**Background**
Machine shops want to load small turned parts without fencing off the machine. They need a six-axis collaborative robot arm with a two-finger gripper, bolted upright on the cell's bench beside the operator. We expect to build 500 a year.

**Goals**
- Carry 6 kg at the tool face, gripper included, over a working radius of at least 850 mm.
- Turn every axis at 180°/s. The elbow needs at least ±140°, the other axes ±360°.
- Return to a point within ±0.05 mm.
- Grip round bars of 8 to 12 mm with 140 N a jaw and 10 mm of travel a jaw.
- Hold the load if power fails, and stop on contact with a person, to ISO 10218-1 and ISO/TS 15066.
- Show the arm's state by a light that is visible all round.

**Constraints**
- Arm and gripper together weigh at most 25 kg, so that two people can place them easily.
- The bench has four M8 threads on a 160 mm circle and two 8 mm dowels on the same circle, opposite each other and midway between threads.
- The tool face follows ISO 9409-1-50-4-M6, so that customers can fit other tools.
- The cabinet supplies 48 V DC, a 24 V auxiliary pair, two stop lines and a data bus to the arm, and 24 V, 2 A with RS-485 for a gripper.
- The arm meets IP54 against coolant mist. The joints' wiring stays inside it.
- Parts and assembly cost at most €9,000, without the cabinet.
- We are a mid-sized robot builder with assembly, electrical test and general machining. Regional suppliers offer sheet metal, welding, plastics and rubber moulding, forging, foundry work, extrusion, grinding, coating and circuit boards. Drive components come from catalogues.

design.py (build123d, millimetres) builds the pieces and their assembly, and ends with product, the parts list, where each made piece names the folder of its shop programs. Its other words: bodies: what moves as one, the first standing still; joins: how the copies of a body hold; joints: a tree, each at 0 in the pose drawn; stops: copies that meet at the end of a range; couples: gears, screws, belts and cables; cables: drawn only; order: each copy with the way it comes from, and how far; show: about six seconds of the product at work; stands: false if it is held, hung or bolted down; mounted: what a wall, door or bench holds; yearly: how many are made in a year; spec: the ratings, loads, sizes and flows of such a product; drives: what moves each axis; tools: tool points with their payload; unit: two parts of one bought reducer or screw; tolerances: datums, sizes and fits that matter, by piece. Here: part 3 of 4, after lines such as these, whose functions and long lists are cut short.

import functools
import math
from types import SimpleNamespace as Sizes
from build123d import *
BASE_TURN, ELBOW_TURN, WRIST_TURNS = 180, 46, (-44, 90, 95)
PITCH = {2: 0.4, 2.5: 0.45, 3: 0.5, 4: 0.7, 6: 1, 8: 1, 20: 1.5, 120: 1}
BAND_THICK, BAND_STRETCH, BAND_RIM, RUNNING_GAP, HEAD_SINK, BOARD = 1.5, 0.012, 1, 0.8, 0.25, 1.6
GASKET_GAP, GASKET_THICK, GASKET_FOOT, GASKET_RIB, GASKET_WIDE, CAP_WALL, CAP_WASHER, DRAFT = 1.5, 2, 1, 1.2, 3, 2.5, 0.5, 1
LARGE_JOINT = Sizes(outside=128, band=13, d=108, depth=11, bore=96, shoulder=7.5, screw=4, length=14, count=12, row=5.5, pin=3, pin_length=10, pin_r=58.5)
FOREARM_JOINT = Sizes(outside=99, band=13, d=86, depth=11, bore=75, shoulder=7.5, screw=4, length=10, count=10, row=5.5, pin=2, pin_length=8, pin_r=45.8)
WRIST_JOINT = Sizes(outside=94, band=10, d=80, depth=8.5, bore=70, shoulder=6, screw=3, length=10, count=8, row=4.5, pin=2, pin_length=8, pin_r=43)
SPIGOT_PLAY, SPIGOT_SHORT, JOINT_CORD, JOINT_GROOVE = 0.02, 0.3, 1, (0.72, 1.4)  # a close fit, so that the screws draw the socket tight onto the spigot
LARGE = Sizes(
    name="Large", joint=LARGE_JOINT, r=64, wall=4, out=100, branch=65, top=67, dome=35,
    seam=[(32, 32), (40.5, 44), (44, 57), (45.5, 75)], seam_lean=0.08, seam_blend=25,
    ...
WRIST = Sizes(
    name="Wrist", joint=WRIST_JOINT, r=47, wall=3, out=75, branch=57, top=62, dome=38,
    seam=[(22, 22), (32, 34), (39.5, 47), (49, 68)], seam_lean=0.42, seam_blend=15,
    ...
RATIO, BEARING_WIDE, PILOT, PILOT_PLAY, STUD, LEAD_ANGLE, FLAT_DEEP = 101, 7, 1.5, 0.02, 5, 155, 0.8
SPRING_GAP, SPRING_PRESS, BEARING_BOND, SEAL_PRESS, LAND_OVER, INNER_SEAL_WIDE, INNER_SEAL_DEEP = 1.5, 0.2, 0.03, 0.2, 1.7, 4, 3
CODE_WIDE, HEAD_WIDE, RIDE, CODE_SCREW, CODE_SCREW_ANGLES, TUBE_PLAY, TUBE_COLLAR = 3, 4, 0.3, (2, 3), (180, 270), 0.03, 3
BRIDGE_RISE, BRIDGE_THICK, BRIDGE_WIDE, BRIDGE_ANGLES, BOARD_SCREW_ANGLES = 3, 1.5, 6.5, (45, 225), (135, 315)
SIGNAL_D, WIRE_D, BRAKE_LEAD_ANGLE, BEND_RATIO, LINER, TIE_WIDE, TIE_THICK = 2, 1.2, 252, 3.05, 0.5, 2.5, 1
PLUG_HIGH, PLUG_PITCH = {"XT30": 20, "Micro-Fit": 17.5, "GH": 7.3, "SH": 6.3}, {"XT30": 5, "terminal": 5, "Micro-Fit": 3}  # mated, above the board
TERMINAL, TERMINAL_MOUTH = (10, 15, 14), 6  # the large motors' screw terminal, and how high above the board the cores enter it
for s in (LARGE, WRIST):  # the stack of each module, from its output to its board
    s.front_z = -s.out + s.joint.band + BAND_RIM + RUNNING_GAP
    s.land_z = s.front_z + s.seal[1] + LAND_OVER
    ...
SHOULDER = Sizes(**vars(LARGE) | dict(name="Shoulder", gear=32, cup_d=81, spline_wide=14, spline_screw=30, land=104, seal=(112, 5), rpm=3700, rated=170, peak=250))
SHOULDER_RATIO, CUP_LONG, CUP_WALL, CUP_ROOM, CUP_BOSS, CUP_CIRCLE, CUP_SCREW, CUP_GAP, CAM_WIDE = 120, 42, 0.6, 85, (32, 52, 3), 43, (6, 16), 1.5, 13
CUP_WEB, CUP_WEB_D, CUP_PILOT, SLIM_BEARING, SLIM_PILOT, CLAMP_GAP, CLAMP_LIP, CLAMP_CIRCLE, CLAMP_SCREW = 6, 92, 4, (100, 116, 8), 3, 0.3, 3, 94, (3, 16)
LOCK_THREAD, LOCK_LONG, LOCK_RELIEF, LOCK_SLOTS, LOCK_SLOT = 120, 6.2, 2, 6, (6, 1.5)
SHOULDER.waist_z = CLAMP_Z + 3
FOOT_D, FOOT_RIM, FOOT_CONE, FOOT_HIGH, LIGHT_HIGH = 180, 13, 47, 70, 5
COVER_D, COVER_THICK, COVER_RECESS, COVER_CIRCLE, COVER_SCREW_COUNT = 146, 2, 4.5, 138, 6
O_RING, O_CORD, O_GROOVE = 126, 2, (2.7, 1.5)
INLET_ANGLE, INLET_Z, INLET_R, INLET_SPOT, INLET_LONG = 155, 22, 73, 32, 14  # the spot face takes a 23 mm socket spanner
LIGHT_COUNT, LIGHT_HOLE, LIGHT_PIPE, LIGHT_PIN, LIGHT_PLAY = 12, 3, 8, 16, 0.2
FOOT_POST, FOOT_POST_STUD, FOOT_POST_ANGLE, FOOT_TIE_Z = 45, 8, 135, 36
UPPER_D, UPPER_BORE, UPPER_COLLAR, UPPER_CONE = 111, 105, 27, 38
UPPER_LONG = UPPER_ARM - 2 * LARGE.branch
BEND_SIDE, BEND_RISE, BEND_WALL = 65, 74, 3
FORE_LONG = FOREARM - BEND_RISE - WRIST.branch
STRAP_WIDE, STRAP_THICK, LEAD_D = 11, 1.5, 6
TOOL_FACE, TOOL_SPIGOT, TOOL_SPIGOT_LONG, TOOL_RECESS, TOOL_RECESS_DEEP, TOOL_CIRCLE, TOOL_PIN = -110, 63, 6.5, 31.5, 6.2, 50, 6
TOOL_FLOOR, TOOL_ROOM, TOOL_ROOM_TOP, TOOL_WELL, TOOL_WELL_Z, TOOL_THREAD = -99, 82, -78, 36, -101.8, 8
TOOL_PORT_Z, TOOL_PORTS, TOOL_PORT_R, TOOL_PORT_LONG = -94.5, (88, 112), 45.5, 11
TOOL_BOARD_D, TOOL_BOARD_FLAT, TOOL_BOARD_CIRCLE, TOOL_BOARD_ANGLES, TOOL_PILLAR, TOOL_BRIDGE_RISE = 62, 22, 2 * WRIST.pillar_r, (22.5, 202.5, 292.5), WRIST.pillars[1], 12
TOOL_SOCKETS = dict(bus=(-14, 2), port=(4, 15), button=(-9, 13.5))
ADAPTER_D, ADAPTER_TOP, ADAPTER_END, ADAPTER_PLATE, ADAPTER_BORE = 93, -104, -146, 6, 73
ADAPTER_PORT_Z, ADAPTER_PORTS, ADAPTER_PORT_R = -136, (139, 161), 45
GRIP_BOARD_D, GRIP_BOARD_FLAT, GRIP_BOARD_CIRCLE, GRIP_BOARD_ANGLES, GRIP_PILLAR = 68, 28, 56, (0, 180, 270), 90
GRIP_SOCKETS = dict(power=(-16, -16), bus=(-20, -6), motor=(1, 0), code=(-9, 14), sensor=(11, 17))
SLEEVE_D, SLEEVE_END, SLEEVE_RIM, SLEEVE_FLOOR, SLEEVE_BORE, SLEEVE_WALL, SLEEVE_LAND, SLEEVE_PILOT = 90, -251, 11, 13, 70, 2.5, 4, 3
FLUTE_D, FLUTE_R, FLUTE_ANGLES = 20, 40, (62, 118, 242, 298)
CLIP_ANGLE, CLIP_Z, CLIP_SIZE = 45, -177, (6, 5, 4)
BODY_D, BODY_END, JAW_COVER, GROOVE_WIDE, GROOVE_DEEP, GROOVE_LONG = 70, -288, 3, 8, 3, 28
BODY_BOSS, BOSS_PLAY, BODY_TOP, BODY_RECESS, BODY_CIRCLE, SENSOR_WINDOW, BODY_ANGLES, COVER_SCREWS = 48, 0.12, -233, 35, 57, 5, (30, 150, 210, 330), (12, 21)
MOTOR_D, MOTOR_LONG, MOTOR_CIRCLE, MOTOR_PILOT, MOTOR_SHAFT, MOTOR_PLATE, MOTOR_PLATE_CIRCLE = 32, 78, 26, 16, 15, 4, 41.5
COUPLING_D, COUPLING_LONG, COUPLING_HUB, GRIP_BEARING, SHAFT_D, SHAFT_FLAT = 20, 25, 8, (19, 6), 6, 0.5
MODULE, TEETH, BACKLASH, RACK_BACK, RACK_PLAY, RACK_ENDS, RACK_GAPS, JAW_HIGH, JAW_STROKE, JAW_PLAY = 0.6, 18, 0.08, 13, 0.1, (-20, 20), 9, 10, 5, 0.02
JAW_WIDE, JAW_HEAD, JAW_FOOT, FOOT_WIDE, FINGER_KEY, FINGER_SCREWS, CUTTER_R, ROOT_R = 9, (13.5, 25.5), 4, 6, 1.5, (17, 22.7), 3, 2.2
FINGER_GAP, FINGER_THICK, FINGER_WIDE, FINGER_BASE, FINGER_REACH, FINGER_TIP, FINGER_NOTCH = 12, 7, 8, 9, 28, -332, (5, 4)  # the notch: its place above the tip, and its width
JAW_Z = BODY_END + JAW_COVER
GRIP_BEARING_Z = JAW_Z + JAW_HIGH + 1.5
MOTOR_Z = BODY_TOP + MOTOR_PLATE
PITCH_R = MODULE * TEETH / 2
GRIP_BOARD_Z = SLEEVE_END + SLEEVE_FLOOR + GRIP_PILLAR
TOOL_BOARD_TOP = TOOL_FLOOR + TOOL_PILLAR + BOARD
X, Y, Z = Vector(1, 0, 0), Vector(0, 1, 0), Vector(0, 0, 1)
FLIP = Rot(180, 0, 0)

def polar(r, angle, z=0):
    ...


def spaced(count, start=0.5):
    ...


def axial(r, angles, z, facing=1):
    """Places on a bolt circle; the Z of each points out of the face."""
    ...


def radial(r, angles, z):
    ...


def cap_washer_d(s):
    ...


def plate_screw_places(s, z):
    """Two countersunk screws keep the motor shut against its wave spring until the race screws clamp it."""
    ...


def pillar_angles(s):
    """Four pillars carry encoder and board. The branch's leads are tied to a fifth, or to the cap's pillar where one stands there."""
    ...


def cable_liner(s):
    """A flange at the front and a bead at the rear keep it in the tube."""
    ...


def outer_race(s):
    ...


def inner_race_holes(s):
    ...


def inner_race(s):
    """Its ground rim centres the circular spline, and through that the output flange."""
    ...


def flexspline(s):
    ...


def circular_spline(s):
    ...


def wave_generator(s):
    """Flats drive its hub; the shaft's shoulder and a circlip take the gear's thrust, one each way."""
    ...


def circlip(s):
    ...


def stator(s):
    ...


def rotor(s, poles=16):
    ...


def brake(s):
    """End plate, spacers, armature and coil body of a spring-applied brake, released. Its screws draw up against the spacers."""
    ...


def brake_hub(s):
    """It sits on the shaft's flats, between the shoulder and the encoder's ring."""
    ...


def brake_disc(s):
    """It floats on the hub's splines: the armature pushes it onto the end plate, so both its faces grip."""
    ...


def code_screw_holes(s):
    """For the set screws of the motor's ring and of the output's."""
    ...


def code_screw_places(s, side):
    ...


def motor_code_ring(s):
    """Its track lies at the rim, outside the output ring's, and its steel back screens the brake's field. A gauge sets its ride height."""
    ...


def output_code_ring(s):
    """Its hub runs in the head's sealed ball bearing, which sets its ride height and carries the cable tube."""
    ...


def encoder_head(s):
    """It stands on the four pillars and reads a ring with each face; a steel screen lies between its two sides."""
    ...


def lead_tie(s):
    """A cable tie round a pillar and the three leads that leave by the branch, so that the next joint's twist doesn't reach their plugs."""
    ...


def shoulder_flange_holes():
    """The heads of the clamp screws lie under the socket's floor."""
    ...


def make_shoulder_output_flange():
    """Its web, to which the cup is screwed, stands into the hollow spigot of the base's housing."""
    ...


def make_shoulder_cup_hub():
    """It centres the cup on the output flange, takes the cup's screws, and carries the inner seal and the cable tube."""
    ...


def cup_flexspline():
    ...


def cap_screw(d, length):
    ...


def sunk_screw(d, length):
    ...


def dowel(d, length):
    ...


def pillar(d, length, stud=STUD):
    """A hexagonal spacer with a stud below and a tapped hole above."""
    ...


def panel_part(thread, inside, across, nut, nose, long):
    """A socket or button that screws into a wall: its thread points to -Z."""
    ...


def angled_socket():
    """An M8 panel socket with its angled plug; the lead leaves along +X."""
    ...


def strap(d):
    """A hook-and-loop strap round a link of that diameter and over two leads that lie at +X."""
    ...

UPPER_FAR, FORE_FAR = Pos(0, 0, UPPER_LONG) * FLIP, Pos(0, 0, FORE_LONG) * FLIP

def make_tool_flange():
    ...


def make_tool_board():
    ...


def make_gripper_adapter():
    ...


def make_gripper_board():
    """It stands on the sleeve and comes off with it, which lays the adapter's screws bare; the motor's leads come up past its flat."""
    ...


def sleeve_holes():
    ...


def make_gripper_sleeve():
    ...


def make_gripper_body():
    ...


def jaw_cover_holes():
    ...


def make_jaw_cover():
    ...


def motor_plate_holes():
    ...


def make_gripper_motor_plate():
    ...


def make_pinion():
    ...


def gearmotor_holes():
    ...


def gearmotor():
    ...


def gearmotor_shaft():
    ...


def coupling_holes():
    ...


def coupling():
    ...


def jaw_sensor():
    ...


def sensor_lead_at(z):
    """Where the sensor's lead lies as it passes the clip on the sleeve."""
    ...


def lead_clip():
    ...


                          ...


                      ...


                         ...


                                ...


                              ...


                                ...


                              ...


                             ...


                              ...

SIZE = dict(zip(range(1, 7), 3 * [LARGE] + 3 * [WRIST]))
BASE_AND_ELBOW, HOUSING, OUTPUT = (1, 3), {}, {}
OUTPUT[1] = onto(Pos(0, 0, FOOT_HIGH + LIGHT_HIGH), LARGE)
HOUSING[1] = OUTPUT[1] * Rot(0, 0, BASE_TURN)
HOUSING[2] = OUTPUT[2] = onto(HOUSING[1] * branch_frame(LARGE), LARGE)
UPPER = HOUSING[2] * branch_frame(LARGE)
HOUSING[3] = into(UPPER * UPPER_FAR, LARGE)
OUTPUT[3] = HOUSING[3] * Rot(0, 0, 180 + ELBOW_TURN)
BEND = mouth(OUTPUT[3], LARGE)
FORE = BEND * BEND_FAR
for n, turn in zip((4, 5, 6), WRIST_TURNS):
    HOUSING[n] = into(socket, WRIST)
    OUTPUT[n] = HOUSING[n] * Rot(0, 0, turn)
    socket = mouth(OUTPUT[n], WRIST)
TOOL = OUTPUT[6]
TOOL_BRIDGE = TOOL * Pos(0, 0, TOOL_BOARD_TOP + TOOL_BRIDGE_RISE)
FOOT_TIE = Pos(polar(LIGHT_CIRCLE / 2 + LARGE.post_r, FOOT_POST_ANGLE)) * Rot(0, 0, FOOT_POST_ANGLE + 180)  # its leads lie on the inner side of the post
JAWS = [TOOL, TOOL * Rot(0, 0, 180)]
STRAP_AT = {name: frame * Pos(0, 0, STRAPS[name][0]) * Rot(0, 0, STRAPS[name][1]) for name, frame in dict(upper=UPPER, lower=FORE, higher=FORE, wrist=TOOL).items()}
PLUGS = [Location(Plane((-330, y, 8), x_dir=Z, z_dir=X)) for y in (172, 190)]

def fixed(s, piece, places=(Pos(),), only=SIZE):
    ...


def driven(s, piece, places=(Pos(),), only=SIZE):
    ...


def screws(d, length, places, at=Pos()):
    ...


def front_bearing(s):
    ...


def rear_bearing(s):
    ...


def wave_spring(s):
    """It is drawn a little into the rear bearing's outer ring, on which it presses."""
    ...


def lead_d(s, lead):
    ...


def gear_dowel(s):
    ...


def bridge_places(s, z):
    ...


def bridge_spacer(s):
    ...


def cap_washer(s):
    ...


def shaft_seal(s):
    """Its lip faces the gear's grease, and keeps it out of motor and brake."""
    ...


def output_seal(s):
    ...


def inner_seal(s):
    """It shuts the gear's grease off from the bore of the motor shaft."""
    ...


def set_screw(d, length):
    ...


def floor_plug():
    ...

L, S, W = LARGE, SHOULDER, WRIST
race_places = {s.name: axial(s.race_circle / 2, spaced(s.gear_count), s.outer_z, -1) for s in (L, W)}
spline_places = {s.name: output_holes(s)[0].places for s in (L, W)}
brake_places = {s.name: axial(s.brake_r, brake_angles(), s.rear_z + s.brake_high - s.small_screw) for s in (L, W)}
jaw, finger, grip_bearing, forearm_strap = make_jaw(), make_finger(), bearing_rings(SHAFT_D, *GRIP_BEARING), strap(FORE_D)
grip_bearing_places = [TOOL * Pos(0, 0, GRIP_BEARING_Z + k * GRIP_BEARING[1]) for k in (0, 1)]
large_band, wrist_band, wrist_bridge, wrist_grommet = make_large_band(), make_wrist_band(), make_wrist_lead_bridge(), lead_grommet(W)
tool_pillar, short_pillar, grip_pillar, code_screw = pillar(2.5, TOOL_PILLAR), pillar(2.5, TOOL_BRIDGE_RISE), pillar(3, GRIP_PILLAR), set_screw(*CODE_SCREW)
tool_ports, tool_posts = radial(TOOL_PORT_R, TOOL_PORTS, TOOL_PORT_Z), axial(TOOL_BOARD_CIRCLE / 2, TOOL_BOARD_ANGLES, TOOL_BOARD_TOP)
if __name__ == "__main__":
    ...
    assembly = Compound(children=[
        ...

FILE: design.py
        *screws(*CLAMP_SCREW, shoulder_flange_holes()["clamp"].places, OUTPUT[2]),  # Shoulder clamp screw
        OUTPUT[2] * cup_flexspline(),  # Shoulder flexspline-1
        OUTPUT[2] * make_shoulder_cup_hub(),  # Shoulder cup hub-1
        *screws(*CUP_SCREW, shoulder_flange_holes()["cup"].places, OUTPUT[2]),  # Shoulder cup screw
        OUTPUT[2] * make_shoulder_output_flange(),  # Shoulder output flange-1
        *fixed(W, make_wrist_housing()),  # Wrist housing
        *fixed(W, make_wrist_cap()),  # Wrist cap
        *fixed(W, make_wrist_gasket()),  # Wrist cap gasket
        *fixed(W, pillar(W.cap_screw, W.cap_pillar), axial(W.cap_r, W.cap_angles, W.collar_z)),  # Wrist cap pillar
        *fixed(W, cap_washer(W), axial(W.cap_r, W.cap_angles, W.boss_z + CAP_WALL)),  # Wrist cap washer
        *fixed(W, cap_screw(W.cap_screw, 8), axial(W.cap_r, W.cap_angles, W.boss_z + CAP_WALL + CAP_WASHER)),  # Wrist cap screw
        *fixed(W, make_wrist_motor_housing()),  # Wrist motor housing
        *fixed(W, make_wrist_front_plate()),  # Wrist front plate
        *fixed(W, sunk_screw(3, W.plate_screw), plate_screw_places(W, W.plate_z + HEAD_SINK)),  # Wrist plate screw
        *fixed(W, gear_dowel(W)),  # Wrist gear dowel
        *fixed(W, stator(W)),  # Wrist stator
        *fixed(W, rotor(W)),  # Wrist rotor
        *fixed(W, make_wrist_motor_shaft()),  # Wrist motor shaft
        *fixed(W, front_bearing(W)[0]),  # Wrist bearing inner ring
        *fixed(W, front_bearing(W)[1]),  # Wrist bearing outer ring
        *fixed(W, rear_bearing(W)[0]),  # Wrist rear bearing inner ring
        *fixed(W, rear_bearing(W)[1]),  # Wrist rear bearing outer ring
        *fixed(W, wave_spring(W)),  # Wrist wave spring
        *fixed(W, shaft_seal(W)),  # Wrist shaft seal
        *fixed(W, output_seal(W)),  # Wrist output seal
        *driven(W, inner_seal(W)),  # Wrist inner seal
        *fixed(W, flexspline(W)),  # Wrist flexspline
        *fixed(W, wave_generator(W)),  # Wrist wave generator
        *fixed(W, circlip(W)),  # Wrist circlip
        *driven(W, circular_spline(W)),  # Wrist circular spline
        *fixed(W, outer_race(W)),  # Wrist outer race
        *driven(W, inner_race(W)),  # Wrist inner race
        *fixed(W, cap_screw(W.gear_screw, W.race_screw), race_places["Wrist"]),  # Wrist race screw
        *driven(W, cap_screw(W.gear_screw, W.spline_screw), spline_places["Wrist"]),  # Wrist spline screw
        *driven(W, make_wrist_output_flange()),  # Wrist output flange
        *driven(W, make_wrist_cable_tube()),  # Wrist cable tube
        *driven(W, cable_liner(W)),  # Wrist cable liner
        *fixed(W, brake_hub(W)),  # Wrist brake hub
        *fixed(W, brake(W)),  # Wrist brake
        *fixed(W, brake_disc(W)),  # Wrist brake disc
        *fixed(W, cap_screw(W.small_screw, W.brake_screw), brake_places["Wrist"]),  # Wrist brake screw
        *fixed(W, motor_code_ring(W)),  # Wrist motor encoder ring
        *fixed(W, output_code_ring(W)),  # Wrist output encoder ring
        *fixed(W, encoder_head(W)),  # Wrist encoder head
        *fixed(W, code_screw, code_screw_places(W, 0)),  # Wrist motor ring screw
        *fixed(W, code_screw, code_screw_places(W, 1)),  # Wrist output ring screw
        *fixed(W, pillar(W.small_screw, W.pillars[0]), axial(W.pillar_r, pillar_angles(W), W.rear_z)),  # Wrist encoder pillar
        *fixed(W, pillar(W.small_screw, W.pillars[1]), axial(W.pillar_r, spaced(4), W.head_z + BOARD)),  # Wrist board pillar
        *fixed(W, make_wrist_drive_board(), [Pos(0, 0, W.board_z)]),  # Wrist drive board
        *fixed(W, cap_screw(W.small_screw, 6), axial(W.pillar_r, BOARD_SCREW_ANGLES, W.board_z + BOARD)),  # Wrist board screw
        *fixed(W, bridge_spacer(W), bridge_places(W, W.board_z + BOARD)),  # Wrist bridge spacer
        *fixed(W, wrist_bridge, [Pos(0, 0, W.bridge_z) * Rot(0, 0, BRIDGE_ANGLES[0])]),  # Wrist lead bridge
        *fixed(W, wrist_grommet, [Pos(0, 0, W.bridge_z)]),  # Wrist lead grommet
        *fixed(W, cap_screw(W.small_screw, 10), bridge_places(W, W.bridge_z + BRIDGE_THICK)),  # Wrist bridge screw
        *fixed(W, lead_tie(W)),  # Wrist lead tie
        TOOL * make_tool_flange(),  # Tool flange-1
        TOOL * tool_ports[0] * panel_part(8, TOOL_PORT_LONG, 10, 2, 8, 9),  # Tool socket-1
        TOOL * tool_ports[1] * panel_part(8, TOOL_PORT_LONG, 10, 2, 7, 4),  # Guiding button-1
        *[TOOL * place * tool_pillar for place in axial(TOOL_BOARD_CIRCLE / 2, TOOL_BOARD_ANGLES, TOOL_FLOOR)],  # Wrist board pillar
        TOOL * Pos(0, 0, TOOL_FLOOR + TOOL_PILLAR) * make_tool_board(),  # Tool board-1
        *[TOOL * place * short_pillar for place in tool_posts[:2]],  # Short pillar
        TOOL_BRIDGE * Rot(0, 0, TOOL_BOARD_ANGLES[0]) * wrist_bridge,  # Wrist lead bridge-4
        TOOL_BRIDGE * Rot(0, 0, 180) * wrist_grommet,  # Wrist lead grommet-4
        *screws(2.5, 6, [place * Pos(0, 0, TOOL_BRIDGE_RISE + BRIDGE_THICK) for place in tool_posts[:2]] + tool_posts[2:], TOOL),  # Tool board screw
        TOOL * Pos(TOOL_CIRCLE / 2, 0, TOOL_FACE - 4) * dowel(TOOL_PIN, 10),  # Tool dowel-1
        TOOL * make_gripper_adapter(),  # Gripper adapter-1
        *screws(6, 12, axial(TOOL_CIRCLE / 2, spaced(4), TOOL_FACE - ADAPTER_PLATE, -1), TOOL),  # Adapter screw
        *[TOOL * place * grip_pillar for place in sleeve_holes()[2].places],  # Gripper board pillar
        TOOL * Pos(0, 0, GRIP_BOARD_Z) * make_gripper_board(),  # Gripper board-1
        *screws(3, 6, axial(GRIP_BOARD_CIRCLE / 2, GRIP_BOARD_ANGLES, GRIP_BOARD_Z + BOARD), TOOL),  # Gripper board screw
        *[TOOL * place * angled_socket() for place in radial(ADAPTER_PORT_R, ADAPTER_PORTS, ADAPTER_PORT_Z)],  # Gripper socket
        TOOL * make_gripper_sleeve(),  # Gripper sleeve-1
        *screws(4, 20, axial(FLUTE_R, FLUTE_ANGLES, ADAPTER_END - SLEEVE_RIM, -1), TOOL),  # Sleeve screw
        TOOL * make_gripper_body(),  # Gripper body-1
        *screws(4, 20, axial(BODY_CIRCLE / 2, BODY_ANGLES, SLEEVE_END + SLEEVE_FLOOR), TOOL),  # Sleeve screw
        TOOL * make_gripper_motor_plate(),  # Gripper motor plate-1
        *screws(3, 10, axial(MOTOR_PLATE_CIRCLE / 2, spaced(4), MOTOR_Z), TOOL),  # Motor plate screw
        TOOL * gearmotor(),  # Gripper motor-1
        TOOL * gearmotor_shaft(),  # Gripper motor shaft-1
        *[TOOL * place * sunk_screw(3, 10) for place in motor_plate_holes()[0].places + jaw_cover_holes()[0].places],  # Gripper screw
        TOOL * coupling(),  # Coupling-1
        *[TOOL * place * Pos(0, 0, SHAFT_D / 2 - SHAFT_FLAT + 6 - COUPLING_D / 2) * set_screw(3, 6) for place in coupling_holes().places],  # Coupling set screw
        TOOL * make_pinion(),  # Pinion-1
        *[place * grip_bearing[0] for place in grip_bearing_places],  # Pinion bearing inner ring
        *[place * grip_bearing[1] for place in grip_bearing_places],  # Pinion bearing outer ring
        *[place * jaw for place in JAWS],  # Jaw
        TOOL * make_jaw_cover(),  # Jaw cover-1
        *[place * finger for place in JAWS],  # Finger
        *[screw for place in JAWS for screw in screws(3, 16, [Pos(x, 0, BODY_END - JAW_FOOT - FINGER_BASE) * FLIP for x in FINGER_SCREWS], place)],  # Finger screw
        TOOL * jaw_sensor(),  # Jaw sensor-1
        TOOL * lead_clip(),  # Sensor lead clip-1
        STRAP_AT["upper"] * strap(UPPER_D),  # Upper arm strap-1
        *[STRAP_AT[name] * forearm_strap for name in ("lower", "higher")],  # Forearm strap
        STRAP_AT["wrist"] * strap(2 * WRIST.r),  # Wrist strap-1
        *[place * floor_plug() for place in PLUGS],  # Gripper lead plug
    ])


# ======== The product ========

def xyz(v):
    return [round(c, 3) + 0.0 for c in v]


def point(frame, p):
    return xyz((frame * Pos(p)).position)


def way(frame, v):
    return [round(c, 5) + 0.0 for c in (frame * Pos(Vector(v).normalized())).position - frame.position]


def copies(piece, count, first=1):
    return [f"{piece}-{first + k}" for k in range(count)]


def own(n, piece, count=1):
    """The copies of a module's piece that belong to joint n."""
    name, before = SIZE[n].name, (n - 1) % 3
    not_shared = f"Shoulder {piece}" in PIECES or piece == "race screw"
    if not_shared and n in (2, 3):
        name, before = ("Shoulder", 0) if n == 2 else (name, 1)
    return copies(f"{name} {piece}", count, before * count + 1)


def one(n, piece):
    return own(n, piece)[0]


def thread(d, start, end, male=False):
    return {"male": male, "d": d, "pitch": PITCH[d], "from": xyz(start), "to": xyz(end)}


def threads_of(h):
    return [thread(h.d, place.position, (place * Pos(0, 0, -h.depth)).position) for place in h.places]


def made(folder, material, finish, **more):
    return {"folder": folder, "material": material, "finish": finish, **more}


def bought(name, finish, material, grams, **more):
    return {"bought": name, "finish": finish, "material": material, "grams": grams, **more}


def standard(name):
    return {"bought": name, "finish": "blackened steel"}


def spacer(d, length, finish="aluminium", stud=STUD):
    return bought(f"hex spacer M{d} x {length}, male and female", finish, "aluminium 6061-T6", round(length * d * 0.02, 1),
                  threads=[thread(d, (0, 0, 0), (0, 0, -stud), True), thread(d, (0, 0, length), (0, 0, length - STUD - 1.5))])


def panel(name, d, inside, grams, finish="nickel"):
    return bought(name, finish, "brass C360", grams, threads=[thread(d, (0, 0, 0), (0, 0, -inside), True)])


BLACK, BLACK_PLASTIC, ANODISED, ALUMINIUM, CASTING = "#1d1e20 paint", "#1d1e20 plastic", "#17181a anodised aluminium", "aluminium 6061-T6", "aluminium A356"


def motor_pieces(s):
    motor = f"frameless brushless motor {s.stator_d} x {s.stack}, 48 V, {s.motor} N m, {s.rpm} rpm"
    return {"stator": bought(motor, "copper", "electrical steel M270-35A", s.grams["stator"]), "rotor": bought(motor, "steel", "steel C45", s.grams["rotor"])}


def module_pieces(s):
    name, large = s.name.lower(), s is LARGE
    gram = lambda heavy, light: heavy if large else light
    gear = f"strain wave reducer size {s.gear}, 100:1, hollow hat type"
    races = f"crossed roller bearing {s.cup_d + 4} x {s.gear_d} x {s.race_wide}, with a pilot for the circular spline"
    bearing, rear = ("BEARING 6804" if number == "6804" else f"ball bearing {number}-2RS, {s.journal} x {d} x {wide}"
                     for number, d, wide in zip(s.bearings, (s.bearing_d, s.rear_d), (BEARING_WIDE, s.rear_wide)))
    holding = f"spring-applied brake {s.brake} N m, 48 V coil, with floating disc and splined hub"
    encoder = f"dual absolute magnetic encoder {s.code_d[0]} and {s.code_d[1]} mm, 19 bit, with its own bearing and a batteryless turn counter"
    pieces = {
        "housing": made(f"{name}_housing", CASTING, BLACK),
        "cap": made(f"{name}_cap", "PC-ABS", BLACK_PLASTIC),
        "cap gasket": made(f"{name}_gasket", "rubber EPDM", "black rubber"),
        "band": made(f"{name}_band", "rubber EPDM", "#1d1e20 rubber"),
        "output flange": made(f"{name}_output_flange", "aluminium 7075-T6", ANODISED),
        "motor housing": made(f"{name}_motor_housing", ALUMINIUM, "aluminium"),
        "front plate": made(f"{name}_front_plate", ALUMINIUM, "aluminium"),
        "motor shaft": made(f"{name}_motor_shaft", "alloy steel 42CrMo4", "steel"),
        "cable tube": made(f"{name}_cable_tube", "stainless steel 304", "stainless steel"),
        "lead bridge": made(f"{name}_lead_bridge", "aluminium 5052-H32", "aluminium"),
        "drive board": made(f"{name}_drive_board", "FR4", "green"),
        **motor_pieces(s),
        "flexspline": bought(gear, "steel", "alloy steel 42CrMo4", gram(110, 55)),
        "wave generator": bought(gear, "steel", "bearing steel 100Cr6", gram(130, 45)),
        "circular spline": bought(gear, "blackened steel", "ductile iron", gram(165, 60)),
        "outer race": bought(races, "steel", "bearing steel 100Cr6", gram(360, 190)),
        "inner race": bought(races, "steel", "bearing steel 100Cr6", gram(330, 160), threads=threads_of(inner_race_holes(s))),
        "bearing inner ring": bought(bearing, "steel", "bearing steel 100Cr6", gram(9, 6)),
        "bearing outer ring": bought(bearing, "steel", "bearing steel 100Cr6", gram(16, 12)),
        "rear bearing inner ring": bought(rear, "steel", "bearing steel 100Cr6", gram(9, 2)),
        "rear bearing outer ring": bought(rear, "steel", "bearing steel 100Cr6", gram(16, 4)),
        "wave spring": bought(f"wave spring washer for a {s.rear_d} mm bore, {s.preload} N at {SPRING_GAP} mm", "steel", "spring steel", gram(0.8, 0.5), flexible=True),
        "circlip": bought(f"circlip DIN 471 {s.journal - 1} x {s.clip[1]}", "blackened steel", "spring steel", gram(3.5, 1.3), flexible=True),
        "shaft seal": bought(f"radial shaft seal {s.journal} x {s.shaft_seal[0]} x {s.shaft_seal[1]}", "black rubber", "rubber NBR", gram(5, 3)),
        "output seal": bought(f"radial shaft seal {s.land} x {s.seal[0]} x {s.seal[1]}", "black rubber", "rubber NBR", gram(10, 5)),
        "inner seal": bought(f"radial shaft seal {s.inner_seal[0]} x {s.inner_seal[1]} x {INNER_SEAL_WIDE}", "black rubber", "rubber NBR", gram(3, 1.5)),
        "joint seal": {"bought": f"ORING {s.joint.d - 1}x{JOINT_CORD}"},
        "cable liner": bought(f"flanged PTFE cable bush {s.tube_bore - 2 * LINER:g} x {s.tube_bore}", "white plastic", "PTFE", gram(8, 3)),
        "lead grommet": bought(f"slit rubber grommet for a {s.grommet} mm hole, gripping three leads", "black rubber", "rubber EPDM", 1),
        "lead tie": bought(f"cable tie {TIE_WIDE} x 100", "black plastic", "PA6", 0.2),
        "bridge spacer": bought(f"round spacer {s.small_screw + 0.2:g} x {2 * s.small_screw:g} x {BRIDGE_RISE}", "aluminium", ALUMINIUM, 0.2),
        "cap washer": bought(f"nylon sealing washer {s.cap_screw} x {cap_washer_d(s):g} x {CAP_WASHER}", "black plastic", "PA6", 0.01),
        "brake": bought(holding, "zinc steel", "steel C45", s.grams["brake"]),
        "brake disc": bought(holding, "dark grey plastic", "steel C45", gram(25, 7)),
        "brake hub": bought(holding, "steel", "steel C45", gram(28, 12)),
        "motor encoder ring": bought(encoder, "dark grey plastic", "stainless steel 430", gram(36, 19), threads=threads_of(code_screw_holes(s)[0])),
        "output encoder ring": bought(encoder, "dark grey plastic", "stainless steel 430", gram(29, 16), threads=threads_of(code_screw_holes(s)[1])),
        "encoder head": bought(encoder, "green plastic", "FR4", gram(28, 14)),
        "cap pillar": spacer(s.cap_screw, s.cap_pillar),
        "encoder pillar": spacer(s.small_screw, s.pillars[0]),
        "board pillar": spacer(s.small_screw, s.pillars[1]),
        "cap screw": standard(f"ISO4762 M{s.cap_screw}x8"),
        "plate screw": standard(f"ISO10642 M3x{s.plate_screw}"),
        **dict.fromkeys(("motor ring screw", "output ring screw"), standard("ISO4026 M{}x{}".format(*CODE_SCREW))),
        "gear dowel": {"bought": "ISO2338 {}x{}".format(*s.gear_pin)},
        "race screw": standard(f"ISO4762 M{s.gear_screw}x{s.race_screw}"),
        "spline screw": standard(f"ISO4762 M{s.gear_screw}x{s.spline_screw}"),
        "brake screw": standard(f"ISO4762 M{s.small_screw}x{s.brake_screw}"),
        "board screw": standard(f"ISO4762 M{s.small_screw}x6"),
        "bridge screw": standard(f"ISO4762 M{s.small_screw}x10"),
        "joint screw": standard(f"ISO10642 M{s.joint.screw}x{s.joint.length}"),
        "dowel": {"bought": f"ISO2338 {s.joint.pin}x{s.joint.pin_length}"}}
    return {f"{s.name} {piece}": entry for piece, entry in pieces.items()}


def shoulder_pieces(s=SHOULDER):
    gear = f"strain wave reducer size {s.gear}, {SHOULDER_RATIO}:1, hollow cup type, high torque"
    races = "crossed roller bearing {} x {} x {}".format(*SLIM_BEARING)
    ring_thread = lambda end, male: [thread(LOCK_THREAD, (0, 0, s.front_z), (0, 0, end), male)]
    pieces = {
        "housing": made("shoulder_housing", CASTING, BLACK, threads=ring_thread(s.front_z + LOCK_LONG, False)),
        "output flange": made("shoulder_output_flange", "aluminium 7075-T6", ANODISED),
        "lock ring": made("shoulder_lock_ring", ALUMINIUM, ANODISED, threads=ring_thread(s.land_z, True)),
        "clamp ring": made("shoulder_clamp_ring", "steel C45", "steel"),
        "cup hub": made("shoulder_cup_hub", "steel C45", "steel"),
        **motor_pieces(s),
        "flexspline": bought(gear, "steel", "alloy steel 42CrMo4", 85),
        "wave generator": bought(gear, "steel", "bearing steel 100Cr6", 330),
        "circular spline": bought(gear, "blackened steel", "ductile iron", 440),
        "outer race": bought(races, "steel", "bearing steel 100Cr6", 100),
        "inner race": bought(races, "steel", "bearing steel 100Cr6", 60),
        "output seal": bought(f"radial shaft seal {s.land} x {s.seal[0]} x {s.seal[1]}", "black rubber", "rubber NBR", 10),
        "spline screw": standard(f"ISO4762 M{s.gear_screw}x{s.spline_screw}"),
        "cup screw": standard("ISO4762 M{}x{}".format(*CUP_SCREW)),
        "clamp screw": standard("ISO4762 M{}x{}".format(*CLAMP_SCREW))}
    return {f"{s.name} {piece}": entry for piece, entry in pieces.items()}


GEARMOTOR = "brushless servo motor 32 mm, 24 V 30 W, with planetary gearhead 53:1, 2.5 N m, encoder and holding brake"
STRAP = lambda long: bought(f"hook-and-loop cable strap {STRAP_WIDE} x {long}", "#101214 fabric", "fabric", 3)
PIECES = {
    **module_pieces(LARGE), **shoulder_pieces(), **module_pieces(WRIST),
    "Foot": made("foot", CASTING, BLACK),
    "Foot cover": made("foot_cover", "aluminium 5052-H32", "aluminium"),
    "Light ring": made("light_ring", "PC", "#e9edf0 plastic"),
    "Light board": made("light_board", "FR4", "green"),
    "Upper arm": made("upper_arm", ALUMINIUM, BLACK),
    "Elbow bend": made("elbow_bend", CASTING, BLACK),
    "Forearm": made("forearm", ALUMINIUM, BLACK),
    "Forearm band": made("forearm_band", "rubber EPDM", "#1d1e20 rubber"),
    "Tool flange": made("tool_flange", ALUMINIUM, BLACK),
    "Tool board": made("tool_board", "FR4", "green"),
    "Gripper adapter": made("gripper_adapter", ALUMINIUM, "#c4c5bb anodised aluminium"),
    "Gripper board": made("gripper_board", "FR4", "green"),
    "Gripper sleeve": made("gripper_sleeve", ALUMINIUM, ANODISED),
    "Gripper body": made("gripper_body", ALUMINIUM, ANODISED),
    "Gripper motor plate": made("gripper_motor_plate", ALUMINIUM, ANODISED),
    "Jaw cover": made("jaw_cover", ALUMINIUM, ANODISED),
    "Pinion": made("pinion", "alloy steel 42CrMo4", "steel"),
    "Jaw": made("jaw", "alloy steel 42CrMo4", "blackened steel"),
    "Finger": made("finger", "alloy steel 42CrMo4", "blackened steel"),
    "Gripper motor": bought(GEARMOTOR, "black paint", "steel C45", 270, threads=threads_of(gearmotor_holes())),
    "Gripper motor shaft": bought(GEARMOTOR, "steel", "steel C45", 6),
    "Coupling": bought("elastomer jaw coupling 20 x 25, bores 6 and 6, 5 N m", "aluminium", ALUMINIUM, 16, threads=threads_of(coupling_holes())),
    "Pinion bearing inner ring": {"bought": "BEARING 626"},
    "Pinion bearing outer ring": {"bought": "BEARING 626"},
    "Jaw sensor": bought("flat inductive sensor, 24 V, range 1.5 mm", "black plastic", "PBT-GF30", 2),
    "Large motor terminal": bought("screw terminal for boards, 3 poles, 24 A, 2.5 mm2", "green plastic", "PA6", 4),
    "Base socket": panel("round panel socket M20, 48 V 25 A, with earth, bus, two stop contacts and a 24 V pair for the light", 20, INLET_LONG, 60),
    "Tool socket": panel("M8 panel socket, 8 poles, 24 V 1 A", 8, TOOL_PORT_LONG, 6),
    "Guiding button": panel("sealed push button M8, 24 V", 8, TOOL_PORT_LONG, 4, "black plastic"),
    "Gripper socket": panel("M8 panel socket with angled plug, 4 poles, 24 V 4 A", 8, 9, 10, "black plastic"),
    "Gripper lead plug": bought("M12 cable plug, 4 poles, 24 V 4 A", "nickel", "brass C360", 20),
    "Upper arm strap": STRAP(400), "Forearm strap": STRAP(320), "Wrist strap": STRAP(350),
    "Short pillar": spacer(2.5, TOOL_BRIDGE_RISE),
    "Foot tie post": spacer(3, FOOT_POST, stud=FOOT_POST_STUD),
    "Gripper board pillar": spacer(3, GRIP_PILLAR, ANODISED),
    "Sensor lead clip": bought(f"self-adhesive clip for a {SIGNAL_D} mm lead", "black plastic", "PA6", 0.2),
    "Forearm seal": {"bought": f"ORING {FOREARM_JOINT.d - 1}x{JOINT_CORD}"},
    "Light pipe": bought(f"light pipe {LIGHT_HOLE} x {LIGHT_PIPE}", "clear", "PC", 0.1),
    "Foot cover seal": {"bought": f"ORING {O_RING}x{O_CORD}"},
    "Earth washer": {"bought": "ISO7089 M4"},
    "Earth screw": {"bought": "ISO4762 M4x8"},
    "Foot cover screw": standard("ISO7380 M3x8"),
    "Light board screw": standard("ISO4762 M3x8"),
    "Forearm screw": standard(f"ISO10642 M4x{FOREARM_JOINT.length}"),
    "Tool board screw": standard("ISO4762 M2.5x6"),
    "Gripper board screw": standard("ISO4762 M3x6"),
    "Adapter screw": standard("ISO4762 M6x12"),
    "Sleeve screw": standard("ISO4762 M4x20"),
    "Motor plate screw": standard("ISO4762 M3x10"),
    "Gripper screw": standard("ISO10642 M3x10"),
    "Finger screw": standard("ISO4762 M3x16"),
    "Coupling set screw": standard("ISO4026 M3x6"),
    "Foot dowel": {"bought": f"ISO2338 3x{LIGHT_PIN}"},
    "Tool dowel": {"bought": f"ISO2338 {TOOL_PIN}x10"}}

AXES = dict(zip(SIZE, ("base", "shoulder", "elbow", "wrist 1", "wrist 2", "wrist 3")))
LINKS = ["foot", "shoulder link", "upper arm", "forearm", "wrist link 1", "wrist link 2", "tool"]
HOUSED_IN = {n: LINKS[n if n < 3 else n - 1] for n in SIZE}
DRIVES = {n: LINKS[n - 1 if n < 3 else n] for n in SIZE}


def fixed_copies(n):
    s = SIZE[n]
    counts = {**dict.fromkeys(("cap pillar", "cap washer", "cap screw"), len(s.cap_angles)), "spline screw" if n == 2 else "race screw": s.gear_count, "brake screw": 3, "encoder pillar": len(pillar_angles(s)), "board pillar": 4,
              **dict.fromkeys(("plate screw", "board screw", "bridge spacer", "bridge screw"), 2)}
    singles = ("housing", "cap", "cap gasket", "motor housing", "front plate", "gear dowel", "stator", "bearing outer ring", "rear bearing outer ring", "wave spring", "shaft seal", "output seal",
               "outer race", "brake", "encoder head", "drive board", *["motor terminal"] * (s is LARGE), "lead bridge", "lead grommet", "lead tie", *(("circular spline", "lock ring") if n == 2 else ("flexspline",)))
    return [one(n, piece) for piece in singles] + [copy for piece, count in counts.items() for copy in own(n, piece, count)]


def output_copies(n):
    s = SIZE[n]
    gear, gear_screws = (("flexspline", "cup hub", "clamp ring"), ("cup screw", "clamp screw")) if n == 2 else (("circular spline",), ("spline screw",))
    singles = (*gear, "inner race", "output flange", "inner seal", "cable tube", "cable liner", "output encoder ring", "band", "joint seal")
    return [one(n, piece) for piece in singles] + [copy for piece in gear_screws for copy in own(n, piece, s.gear_count)] + own(n, "joint screw", s.joint.count) + own(n, "output ring screw", 2)


def rotor_copies(n):
    return [one(n, piece) for piece in ("motor shaft", "rotor", "wave generator", "circlip", "brake hub", "brake disc", "motor encoder ring", "motor ring screw", "bearing inner ring", "rear bearing inner ring")]


UPPER_SCREWS = [copies("Large joint screw", LARGE_JOINT.count, k * LARGE_JOINT.count + 1) for k in (3, 4)]
FORE_SCREWS = copies("Forearm screw", FOREARM_JOINT.count), copies("Wrist joint screw", WRIST_JOINT.count, 3 * WRIST_JOINT.count + 1)
TOOL_PILLARS = copies("Wrist board pillar", 3, 13)
BODIES = {
    "foot": ["Foot-1"],
    "shoulder link": ["Large dowel-1"],
    "upper arm": ["Upper arm-1", "Upper arm strap-1", "Large dowel-3", "Large dowel-4", *copies("Large band", 2, 4), *copies("Large joint seal", 2, 4), *UPPER_SCREWS[0], *UPPER_SCREWS[1]],
    "forearm": ["Elbow bend-1", "Forearm-1", "Forearm band-1", "Wrist band-4", "Forearm seal-1", "Wrist joint seal-4", "Large dowel-2", *copies("Wrist dowel", 2, 4), *copies("Forearm strap", 2),
                *FORE_SCREWS[0], *FORE_SCREWS[1]],
    "wrist link 1": ["Wrist dowel-1"],
    "wrist link 2": ["Wrist dowel-2"],
    "tool": ["Tool flange-1", "Wrist strap-1", "Wrist dowel-3", "Tool socket-1", "Guiding button-1", "Tool board-1", "Tool dowel-1", "Gripper adapter-1", "Gripper board-1", "Gripper sleeve-1", "Gripper body-1",
             "Gripper motor plate-1", "Gripper motor-1", "Jaw cover-1", "Jaw sensor-1", "Sensor lead clip-1", "Wrist lead bridge-4", "Wrist lead grommet-4", *TOOL_PILLARS, *copies("Short pillar", 2),
             *copies("Tool board screw", 3), *copies("Gripper board pillar", 3), *copies("Gripper board screw", 3), *copies("Adapter screw", 4), *copies("Gripper socket", 2),
             *copies("Sleeve screw", 8), *copies("Motor plate screw", 4), *copies("Gripper screw", 8), *copies("Pinion bearing outer ring", 2)],
    "pinion": ["Pinion-1", "Coupling-1", "Gripper motor shaft-1", *copies("Coupling set screw", 2), *copies("Pinion bearing inner ring", 2)],
    "right jaw": ["Jaw-1", "Finger-1", *copies("Finger screw", 2)],
    "left jaw": ["Jaw-2", "Finger-2", *copies("Finger screw", 2, 3)]}
for n in SIZE:
    BODIES[HOUSED_IN[n]] += fixed_copies(n)
    BODIES[DRIVES[n]] += output_copies(n)
    BODIES[f"{AXES[n]} rotor"] = rotor_copies(n)


def module_joins(n):
    hub, seal_holder = ("cup hub", "lock ring") if n == 2 else ("output flange", "housing")
    pairs = [("stator", "motor housing", "glue"), ("rotor", "motor shaft", "glue"), ("wave generator", "motor shaft", "glue"), ("circlip", "motor shaft", "snap"), ("cable tube", hub, "glue"),
             ("bearing inner ring", "motor shaft", "press"), ("rear bearing inner ring", "motor shaft", "press"), ("bearing outer ring", "front plate", "glue"),
             ("shaft seal", "front plate", "press"), ("inner seal", hub, "press"), ("output seal", seal_holder, "press"),
             ("cable liner", "cable tube", "snap"), ("cap gasket", "housing", "glue"), ("lead grommet", "lead bridge", "snap"), ("gear dowel", "housing", "press")]
    pairs += [("clamp ring", "inner race", "glue")] * (n == 2) + [("motor terminal", "drive board", "glue")] * (SIZE[n] is LARGE)
    post = own(n, "cap pillar", 2)[0] if 0 in SIZE[n].cap_angles else own(n, "encoder pillar", 5)[-1]
    return [[one(n, a), one(n, b), how] for a, b, how in pairs] + [[one(n, "lead tie"), post, "tie"]]


# Glue is retaining compound on metal, silicone under the gaskets, clear adhesive at the light ring and solder at the motors' terminals. On the wave generator it is of low strength:
# it only fills the play of the flats, and a puller parts it. With the encoder's set screws loosened, a joint comes apart from either end.
# Screws and studs in metal go in with thread lock; the earth screw and the caps' screws go in dry. The gear's clamped faces get flange sealant.
# Spigots go in dry, and their screws are tightened crosswise: M4 to 3 N m, M3 to 1.3 N m.
# The wave generators are rigid, so each motor is centred by its gear: race screws and spline screws are tightened crosswise and in steps, with the gear in mesh
# and the shaft turned from the rear, before glue and sealant set. In the shoulder the bare cup is put in for this, and drawn off again.
# In the shoulder the cup's screws get 12 N m, the circular spline's 4 N m and the clamp ring's 1 N m, crosswise; the lock ring gets 120 N m, and thread lock seals it.
JOINS = [join for n in SIZE for join in module_joins(n)] + [[a, b, "press"] for a, b in (
    ("Foot dowel-1", "Foot-1"), ("Large dowel-1", "Large housing-1"), ("Large dowel-2", "Elbow bend-1"), ("Large dowel-3", "Shoulder housing-1"), ("Large dowel-4", "Large housing-2"), ("Wrist dowel-5", "Elbow bend-1"),
    ("Wrist dowel-1", "Wrist housing-2"), ("Wrist dowel-2", "Wrist housing-3"), ("Wrist dowel-3", "Tool flange-1"), ("Wrist dowel-4", "Wrist housing-1"), ("Tool dowel-1", "Tool flange-1"),
    *[(f"Pinion bearing inner ring-{k}", "Pinion-1") for k in (1, 2)])]
JOINS += [[name, "Foot-1", "glue"] for name in ("Light ring-1", *copies("Light pipe", LIGHT_COUNT))]
JOINS += [[name, "Gripper body-1", "glue"] for name in ("Jaw sensor-1", *copies("Pinion bearing outer ring", 2))]
JOINS += [["Wrist lead grommet-4", "Wrist lead bridge-4", "snap"], ["Sensor lead clip-1", "Gripper sleeve-1", "glue"], ["Large lead tie-4", "Foot tie post-1", "tie"]]
JOINS += [[a, b, "tie"] for a, b in (  # the straps close on themselves by hook and loop
    ("Upper arm strap-1", "Upper arm-1"), ("Forearm strap-1", "Forearm-1"), ("Forearm strap-2", "Forearm-1"), ("Wrist strap-1", "Tool flange-1"))]

PINION_TURN = round(math.degrees(JAW_STROKE / PITCH_R), 2)
# The controller holds these ranges, and its model of the links keeps them apart: by the wrist's angle, it ends the elbow's fold up to 6 degrees early.
# The harness is threaded in this pose, and each encoder counts its turns from here, with or without power.
# The gripper's outer leads have slack for the work of a cell, not for full turns, so the cell's limits are set closer
JOINTS = [{"name": AXES[n], "type": "hinge", "on": LINKS[n - 1], "moves": LINKS[n], "at": point(HOUSING[n], Z * SIZE[n].outer_z), "axis": way(HOUSING[n], Z),
           "range": [-165 - ELBOW_TURN, 165 - ELBOW_TURN] if n == 3 else [-360, 360]} for n in SIZE]

JOINTS += [{"name": f"{AXES[n]} rotor", "type": "hinge", "on": HOUSED_IN[n], "moves": f"{AXES[n]} rotor", "at": point(HOUSING[n], Z * SIZE[n].stack_z), "axis": way(HOUSING[n], Z)} for n in SIZE]
JOINTS += [{"name": "grip", "type": "hinge", "on": "tool", "moves": "pinion", "at": point(TOOL, Z * GRIP_BEARING_Z), "axis": way(TOOL, Z), "range": [-PINION_TURN, PINION_TURN]}]
JOINTS += [{"name": name, "type": "slide", "on": "tool", "moves": name, "at": point(frame, (sum(JAW_HEAD) / 2, 0, JAW_Z)), "axis": way(frame, X), "range": [-JAW_STROKE, JAW_STROKE]}
           for name, frame in zip(("right jaw", "left jaw"), JAWS)]


# ---- Order of assembly ----

def put(names, frame, side, travel):
    return {"put": names if isinstance(names, list) else [names], "from": way(frame, side), "travel": travel}


def screw_round(names, socket_frame, j):
    return [put(name, socket_frame, polar(1, angle), j.length + 4) for name, angle in zip(names, spaced(j.count))]


def module_steps(n, dowel_name, seal_name):
    """One joint is built on the bench: motor and gear from the output side, brake, encoder, board and bridge from the rear."""
    s, at = SIZE[n], HOUSING[n]
    front, rear = (lambda names, travel=130: put(names, at, -Z, travel)), (lambda names, travel=110: put(names, at, Z, travel))
    bearing = lambda which: [one(n, f"{which} {side} ring") for side in ("inner", "outer")]
    set_screws = lambda piece, count: [put(name, at, polar(1, angle), 25) for name, angle in zip(own(n, piece, count), CODE_SCREW_ANGLES)]
    if n == 2:
        output = [{"put": own(n, "cup hub")}, rear(own(n, "inner seal"), 15), front(own(n, "flexspline"), 50), front(own(n, "output flange"), 30), front(own(n, "cup screw", s.gear_count), 25)]
        gear = [front(own(n, "wave generator"), 50), front(own(n, "circlip"), 20), front(own(n, "circular spline"), 50), front(own(n, "spline screw", s.gear_count), 65),
                {"group": "slim bearing", "steps": [{"put": own(n, "clamp ring")}, front(own(n, "outer race") + own(n, "inner race"), 15)]}, front("@slim bearing", 30),
                front(own(n, "lock ring"), 15), front(own(n, "output seal"), 15), front(f"@{AXES[n]} output", 150), front(own(n, "clamp screw", s.gear_count), 40)]
    else:
        output = [{"put": own(n, "output flange")}, rear(own(n, "inner seal"), 15)]
        gear = [front(own(n, "flexspline"), 55), front(own(n, "outer race") + own(n, "inner race"), 50), front(own(n, "wave generator"), 30), front(own(n, "circlip"), 20),
                front(own(n, "circular spline"), 30), front(own(n, "race screw", s.gear_count), 65), front(own(n, "output seal"), 15), front(f"@{AXES[n]} output", 150), front(own(n, "spline screw", s.gear_count), 50)]
    return [{"group": f"{AXES[n]} rotor set", "steps": [{"put": own(n, "motor shaft")}, rear(own(n, "rotor"), 70), front(bearing("bearing"), 50), rear(bearing("rear bearing"), 45)]},
            {"group": f"{AXES[n]} motor", "steps": [{"put": own(n, "motor housing")}, front(own(n, "stator"), 50), front(own(n, "wave spring"), 55), front(f"@{AXES[n]} rotor set", 90),
                                                    front(own(n, "front plate"), 50), front(own(n, "plate screw", 2), 15), front(own(n, "shaft seal"), 40)]},
            {"group": f"{AXES[n]} output", "steps": [*output, front(own(n, "cable tube"), 150), front(own(n, "cable liner"), 150)]},
            {"group": AXES[n], "steps": [
                {"put": own(n, "housing")}, put(dowel_name, at, X, 25), put(seal_name, at, X, 20), front(own(n, "gear dowel"), 60), front(f"@{AXES[n]} motor"), *gear,
                rear(own(n, "brake hub")), rear(own(n, "brake") + own(n, "brake disc")), rear(own(n, "brake screw", 3)), rear(own(n, "motor encoder ring")), rear(own(n, "encoder pillar", len(pillar_angles(s)))),
                rear(own(n, "encoder head") + own(n, "output encoder ring")), *set_screws("motor ring screw", 1), *set_screws("output ring screw", 2),
                rear(own(n, "board pillar", 4)), *([{"group": f"{AXES[n]} board", "steps": [{"put": own(n, "drive board")}, rear(own(n, "motor terminal"), 20)]}, rear(f"@{AXES[n]} board")] if s is LARGE else [rear(own(n, "drive board"))]), rear(own(n, "board screw", 2)), rear(own(n, "bridge spacer", 2)),
                {"group": f"{AXES[n]} bridge", "steps": [{"put": own(n, "lead bridge")}, rear(own(n, "lead grommet"), 10)]}, rear(f"@{AXES[n]} bridge"), rear(own(n, "bridge screw", 2)), rear(own(n, "cap pillar", len(s.cap_angles)))]}]


def output_screws(n):
    return screw_round(own(n, "joint screw", SIZE[n].joint.count), OUTPUT[n], SIZE[n].joint)


def cap_steps(n):
    return [{"put": own(n, "lead tie"), "in_place": "tied"}] + [put(names, HOUSING[n], Z, 80) for names in (own(n, "cap gasket"), own(n, "cap"), *[own(n, piece, len(SIZE[n].cap_angles)) for piece in ("cap washer", "cap screw")])]


down, up = (lambda names, travel: put(names, TOOL, Z, travel)), (lambda names, travel: put(names, TOOL, -Z, travel))
ORDER = [
    {"put": ["Foot-1"]}, *[put(name, Pos(), polar(1, angle), 12) for name, angle in zip(copies("Light pipe", LIGHT_COUNT), spaced(LIGHT_COUNT, 0))],
    put("Light board-1", Pos(), -Z, 80), put(copies("Light board screw", 3), Pos(), -Z, 85), put("Foot tie post-1", Pos(), -Z, 85),
    put("Base socket-1", Pos(), polar(1, INLET_ANGLE), 40), {"put": ["Large lead tie-4"], "in_place": "tied"},
    put("Foot cover seal-1", Pos(), -Z, 10), put("Foot cover-1", Pos(), -Z, 10), put(copies("Foot cover screw", COVER_SCREW_COUNT), Pos(), -Z, 15),
    put("Earth washer-1", Pos(), Z, 40), put("Earth screw-1", Pos(), Z, 45), put("Foot dowel-1", Pos(), Z, 25), put("Light ring-1", Pos(), Z, 25), put("Large joint seal-1", Pos(), Z, 20),
    *module_steps(1, "Large dowel-1", "Large joint seal-2"), put("@base", Pos(), Z, 30), *output_screws(1),
    *module_steps(2, "Large dowel-3", "Large joint seal-4"), put("@shoulder", HOUSING[2], Z, 30), *output_screws(2),
    put("Upper arm-1", UPPER, Z, 30), *screw_round(UPPER_SCREWS[0], UPPER, LARGE_JOINT),
    *module_steps(3, "Large dowel-4", "Large joint seal-5"), put("@elbow", UPPER, Z, 30), *screw_round(UPPER_SCREWS[1], UPPER * UPPER_FAR, LARGE_JOINT),
    {"group": "bend", "steps": [{"put": ["Elbow bend-1"]}, put("Large dowel-2", BEND, Z, 25), put("Wrist dowel-5", FORE, Z, 25), put("Large joint seal-3", BEND, Z, 20), put("Forearm seal-1", FORE, Z, 20)]},
    put("@bend", BEND, -Z, 30), *output_screws(3),
    put("Forearm-1", FORE, Z, 30), *screw_round(FORE_SCREWS[0], FORE, FOREARM_JOINT),
    *module_steps(4, "Wrist dowel-4", "Wrist joint seal-4"), put("@wrist 1", FORE, Z, 25), *screw_round(FORE_SCREWS[1], FORE * FORE_FAR, WRIST_JOINT),
    *module_steps(5, "Wrist dowel-1", "Wrist joint seal-1"), put("@wrist 2", HOUSING[4], -Z, 25), *output_screws(4),
    *module_steps(6, "Wrist dowel-2", "Wrist joint seal-2"), put("@wrist 3", HOUSING[5], -Z, 25), *output_screws(5),
    {"group": "tool flange", "steps": [{"put": ["Tool flange-1"]}, *[put(name, TOOL, polar(1, angle), 20) for name, angle in zip(("Tool socket-1", "Guiding button-1"), TOOL_PORTS)],
                                       down(TOOL_PILLARS, 45), down("Tool board-1", 35), down(copies("Short pillar", 2), 35), down("Wrist lead bridge-4", 20), down("Wrist lead grommet-4", 20),
                                       down(copies("Tool board screw", 3), 35), down("Wrist dowel-3", 20), down("Wrist joint seal-3", 20), up("Tool dowel-1", 15)]},
    up("@tool flange", 25), *output_screws(6),
    *[step for n in SIZE for step in cap_steps(n)],
    *[{"put": [name], "in_place": "opened"} for name in (*copies("Large band", 5), "Forearm band-1", *copies("Wrist band", 4))],
    up("Gripper adapter-1", 20), up(copies("Adapter screw", 4), 50), *[put(name, TOOL, polar(1, angle), 20) for name, angle in zip(copies("Gripper socket", 2), ADAPTER_PORTS)],
    {"group": "jaw drive", "steps": [{"put": ["Gripper motor-1", "Gripper motor shaft-1"]}, up("Gripper motor plate-1", 25), up(copies("Gripper screw", 4), 25), up("Coupling-1", 20), put("Coupling set screw-2", TOOL, X, 15)]},
    {"group": "pinion set", "steps": [{"put": ["Pinion-1"]}, *[down([f"Pinion bearing inner ring-{k}", f"Pinion bearing outer ring-{k}"], 30) for k in (1, 2)]]},
    {"group": "gripper drive", "steps": [{"put": ["@jaw drive"]}, up("@pinion set", 15), put("Coupling set screw-1", TOOL, X, 15)]},
    {"group": "gripper", "steps": [{"put": ["Gripper body-1"]}, down("@gripper drive", 60), down(copies("Motor plate screw", 4), 95), up(copies("Jaw", 2), 20), put("Jaw sensor-1", TOOL, X, 10), up("Jaw cover-1", 15),
                                   up(copies("Gripper screw", 4, 5), 20), up(copies("Finger", 2), 15), *[up(name, 45) for name in copies("Finger screw", 4)], down("Gripper sleeve-1", 110), down(copies("Sleeve screw", 4, 5), 110),
                                   down(copies("Gripper board pillar", 3), 110), down("Gripper board-1", 15), down(copies("Gripper board screw", 3), 15), put("Sensor lead clip-1", TOOL, polar(1, CLIP_ANGLE), 10)]},
    up("@gripper", 20), up(copies("Sleeve screw", 4), 150),
    *[{"put": [name], "in_place": "wound"} for name in ("Upper arm strap-1", *copies("Forearm strap", 2), "Wrist strap-1")],
    put(copies("Gripper lead plug", 2), Pos(), Z, 30)]


# ---- Cables ----

def on(body, frame, *corners):
    return [(body, (frame * Pos(Vector(corner))).position) for corner in corners]


def cable(d, corners, finish="black rubber"):
    """A lead along straight runs; each corner is bent at three diameters."""
    runs = [(b - a).normalized() for (_, a), (_, b) in zip(corners, corners[1:])]
    through = [(*corners[0], runs[0])]
    for (body, corner), before, after in zip(corners[1:], runs, runs[1:]):
        turn = before.get_angle(after)
        reach = BEND_RATIO * d * math.tan(math.radians(turn / 2))
        bent = [(body, corner - before * reach, before), (body, corner + after * reach, after)] if turn > 15 else [(body, corner, (before + after).normalized())]
        through += [place for place in bent if (place[1] - through[-1][1]).length > 1]
    through.append((*corners[-1], runs[-1]))
    return {"d": d, "finish": finish, "through": [[body, xyz(p), xyz(t)] for body, p, t in through]}


def pair(body, frame, corners):
    """Two thin leads side by side: out and back, or supply and data."""
    return [cable(WIRE_D, on(body, frame * Pos(side * 0.7, 0, 0), *corners), finish) for side, finish in ((1, "red rubber"), (-1, "black rubber"))]


def arch(socket_xy, board_z, plug, d, to_xy):
    """From a socket up through its mated plug, and over to where the lead goes down again."""
    high = board_z + PLUG_HIGH[plug] + BEND_RATIO * d
    return [(*socket_xy, board_z), (*socket_xy, high), (*to_xy, high)]


def harness_end(n, lead, d, by):
    """From its socket on the board of joint n, a lead goes through the grommet into the cable tube, or past the tie into the branch."""
    s, at, lane = SIZE[n], HOUSING[n], SIZE[n].lanes[lead]
    (x, y), top, plug = s.sockets[f"{by}_{'bus' if lead == 'bus' else 'power'}"], s.board_z + BOARD, "GH" if lead == "bus" else "XT30"
    pin = {"bus": 0, "minus": -0.5, "plus": 0.5}[lead] * PLUG_PITCH["XT30"]
    if by == "tube":
        return on(HOUSED_IN[n], at, *arch((x + pin, y), top, plug, d, (0, lane)), (0, lane, s.tube_end))
    y -= pin
    over = arch((x, y), top, plug, d, (s.drop_x, y))
    if s is WRIST:  # under the small dome, and round its screw boss
        over[-1:] = [(s.drop_x - 1, y + 1, over[-1][2])] if lead == "bus" else [(x + 7, y, over[-1][2]), (s.drop_x - 0.5, y / 2 - 4.5, top + 9)]
        y = over[-1][1]
    return on(HOUSED_IN[n], at, *over, (s.drop_x, y, top), (s.drop_x, -lane, s.tie_z + 2 * TIE_WIDE), (s.drop_x, -lane, 0), (s.branch + s.joint.depth, -lane, 0))


def harness(lead):
    """The lengths of one lead of the harness, from the base socket through every joint; only the bus goes on to the tool board."""
    large, small, lane, side = lead_d(LARGE, lead), lead_d(WRIST, lead), LARGE.lanes[lead], -1 if lead == "bus" else 1
    tube, branch = (lambda n, d: harness_end(n, lead, d, "tube")), (lambda n, d: harness_end(n, lead, d, "branch"))
    inlet, tied = Rot(0, 0, INLET_ANGLE), on("foot", FOOT_TIE, (LARGE.drop_x, -lane, INLET_Z - 2), (LARGE.drop_x, -lane, FOOT_TIE_Z + 4 * TIE_WIDE))
    foot = on("foot", inlet, (INLET_R - INLET_LONG, lane, INLET_Z - 2)) + tied + on("foot", inlet, (0, lane, FOOT_HIGH), (0, lane, FOOT_HIGH + LIGHT_HIGH + LARGE_JOINT.depth))
    upper = on("upper arm", UPPER, (side * 25, lane, UPPER_LONG / 2))
    fore = on("forearm", BEND, (0, lane, LARGE_JOINT.depth), (0, lane, -BEND_SIDE / 2), (BEND_RISE / 2, lane, -BEND_SIDE)) + on("forearm", FORE, (0, -lane, 0), (15, -3 * lane, FORE_LONG / 2))
    (x, y), wire_z = TOOL_SOCKETS["bus"], TOOL_BOARD_TOP + 2.2
    tool = on("tool", TOOL, (0, -WRIST.lanes["bus"], TOOL_BOARD_TOP + TOOL_BRIDGE_RISE + BRIDGE_THICK + 1), (0, y, wire_z), (x + 2.5, y, wire_z))
    lengths = [(large, foot + tube(1, large)[::-1]), (large, branch(1, large) + tube(2, large)[::-1]), (large, branch(2, large) + upper + branch(3, large)[::-1]),
               (small, tube(3, small) + fore + branch(4, small)[::-1]), (small, tube(4, small) + branch(5, small)[::-1]), (small, tube(5, small) + branch(6, small)[::-1])]
    return [cable(d, corners, {"plus": "red", "minus": "black", "bus": "blue"}[lead] + " rubber") for d, corners in lengths + [(small, tube(6, small) + tool)] * (lead == "bus")]


def module_leads(n):
    """The leads of motor, brake and encoder to the drive board of joint n."""
    s, top, motor = SIZE[n], SIZE[n].board_z + BOARD, []
    hole, rise, coil_z = polar(s.lead_r, LEAD_ANGLE), polar(s.brake_rise, BRAKE_LEAD_ANGLE), s.rear_z + 0.7 * s.brake_high
    for k in (-1, 0, 1):
        (x, y), (drop_x, drop_y), core = s.sockets["motor"], s.motor_drop, hole + polar(0.6 * s.motor_d, LEAD_ANGLE - 120 * k)
        drop = (drop_x, drop_y + 1.1 * k * s.motor_d)
        pin_y = y + k * PLUG_PITCH[s.motor_plug]
        if s is WRIST:  # under the small dome
            over = arch((x, pin_y), top, s.motor_plug, s.motor_d, drop)
            over[-1:] = [(x - 0.5, drop[1], over[-1][2]), (drop_x, drop[1] + 3, top + 11)]
            drop = over[-1][:2]
        else:  # out of the terminal, and down past the board's flat
            over = [(x - TERMINAL[0] / 2, pin_y, top + TERMINAL_MOUTH), (drop_x, pin_y, top + TERMINAL_MOUTH)]
        motor.append([*over, (*drop, s.board_z - 2), (core.X, core.Y, s.rear_z + 4), (core.X, core.Y, s.stack_z + s.stack + s.winding)])
    coil = [*arch(s.sockets["brake"], top, "SH", WIRE_D, (rise.X, rise.Y)), (rise.X, rise.Y, coil_z), polar(s.brake_d / 2, BRAKE_LEAD_ANGLE, coil_z)]
    (x, y), turn_y, low, high = s.sockets["code"], s.sockets["code"][1] + 7, s.head_z + BOARD + 1.5, top + 1.5
    code = [(x, y, high), (x, turn_y, high), (x, turn_y, low), (x, s.head_socket[1] + 2.5, low)]
    return [cable(s.motor_d, on(HOUSED_IN[n], HOUSING[n], *core)) for core in motor] + pair(HOUSED_IN[n], HOUSING[n], coil) + pair(HOUSED_IN[n], HOUSING[n], code)


def tool_leads():
    """In the adapter the inlets' leads lie in a loop, so that they are plugged in with the gripper a hand's breadth away."""
    port, button = [[*arch(TOOL_SOCKETS[name], TOOL_BOARD_TOP, plug, d, tuple(polar(28, angle))[:2]), polar(28, angle, TOOL_PORT_Z), polar(TOOL_PORT_R - TOOL_PORT_LONG, angle, TOOL_PORT_Z)]
                    for name, plug, d, angle in zip(("port", "button"), ("GH", "SH"), (SIGNAL_D, WIRE_D), TOOL_PORTS)]
    top, gap_y, outlet_z = GRIP_BOARD_Z + BOARD, GRIP_BOARD_FLAT + 2.5, MOTOR_Z + MOTOR_LONG - 10
    loop = lambda r, z: [polar(r, angle, z) for angle in (90, 30, -30, -90)]
    power, bus = [[polar(ADAPTER_BORE / 2 - 0.5, angle, ADAPTER_PORT_Z), polar(r, angle, ADAPTER_PORT_Z), *loop(r, over[1][2]), *over[1::-1]]
                  for angle, r, over in zip(ADAPTER_PORTS, (30, 26), (arch(GRIP_SOCKETS["power"], top, "Micro-Fit", WIRE_D, (0, 0)), arch(GRIP_SOCKETS["bus"], top, "GH", SIGNAL_D, (0, 0))))]
    to_motor = lambda xy, plug, d, x: [*arch(xy, top, plug, d, (x, gap_y)), (x, gap_y, outlet_z), (x, math.sqrt((MOTOR_D / 2 - 1) ** 2 - x * x), outlet_z)]
    phases = [to_motor((GRIP_SOCKETS["motor"][0], k * PLUG_PITCH["Micro-Fit"]), "Micro-Fit", WIRE_D, GRIP_SOCKETS["motor"][0] + 1.5 * k) for k in (-1, 0, 1)]
    code = to_motor(GRIP_SOCKETS["code"], "SH", SIGNAL_D, GRIP_SOCKETS["code"][0])
    groove_x, slot, x = BODY_D / 2 - GROOVE_DEEP / 2, FLUTE_ANGLES[0], GRIP_SOCKETS["sensor"][0]
    sensor = [*arch(GRIP_SOCKETS["sensor"], top, "SH", SIGNAL_D, (x, gap_y)), (x, gap_y, -164), polar(47, slot - 3, -165), sensor_lead_at(CLIP_Z + 5.5), sensor_lead_at(CLIP_Z - 20), polar(43, 32, -228),
              polar(38.5, 8, -250), (BODY_D / 2 + 1.2, 0, -259), (groove_x, 0, -266), (groove_x, 0, JAW_Z + GROOVE_LONG / 2)]
    return [cable(d, on("tool", TOOL, *corners)) for d, leads in ((SIGNAL_D, (port, bus, code, sensor)), (WIRE_D, phases)) for corners in leads] + pair("tool", TOOL, button) + pair("tool", TOOL, power)
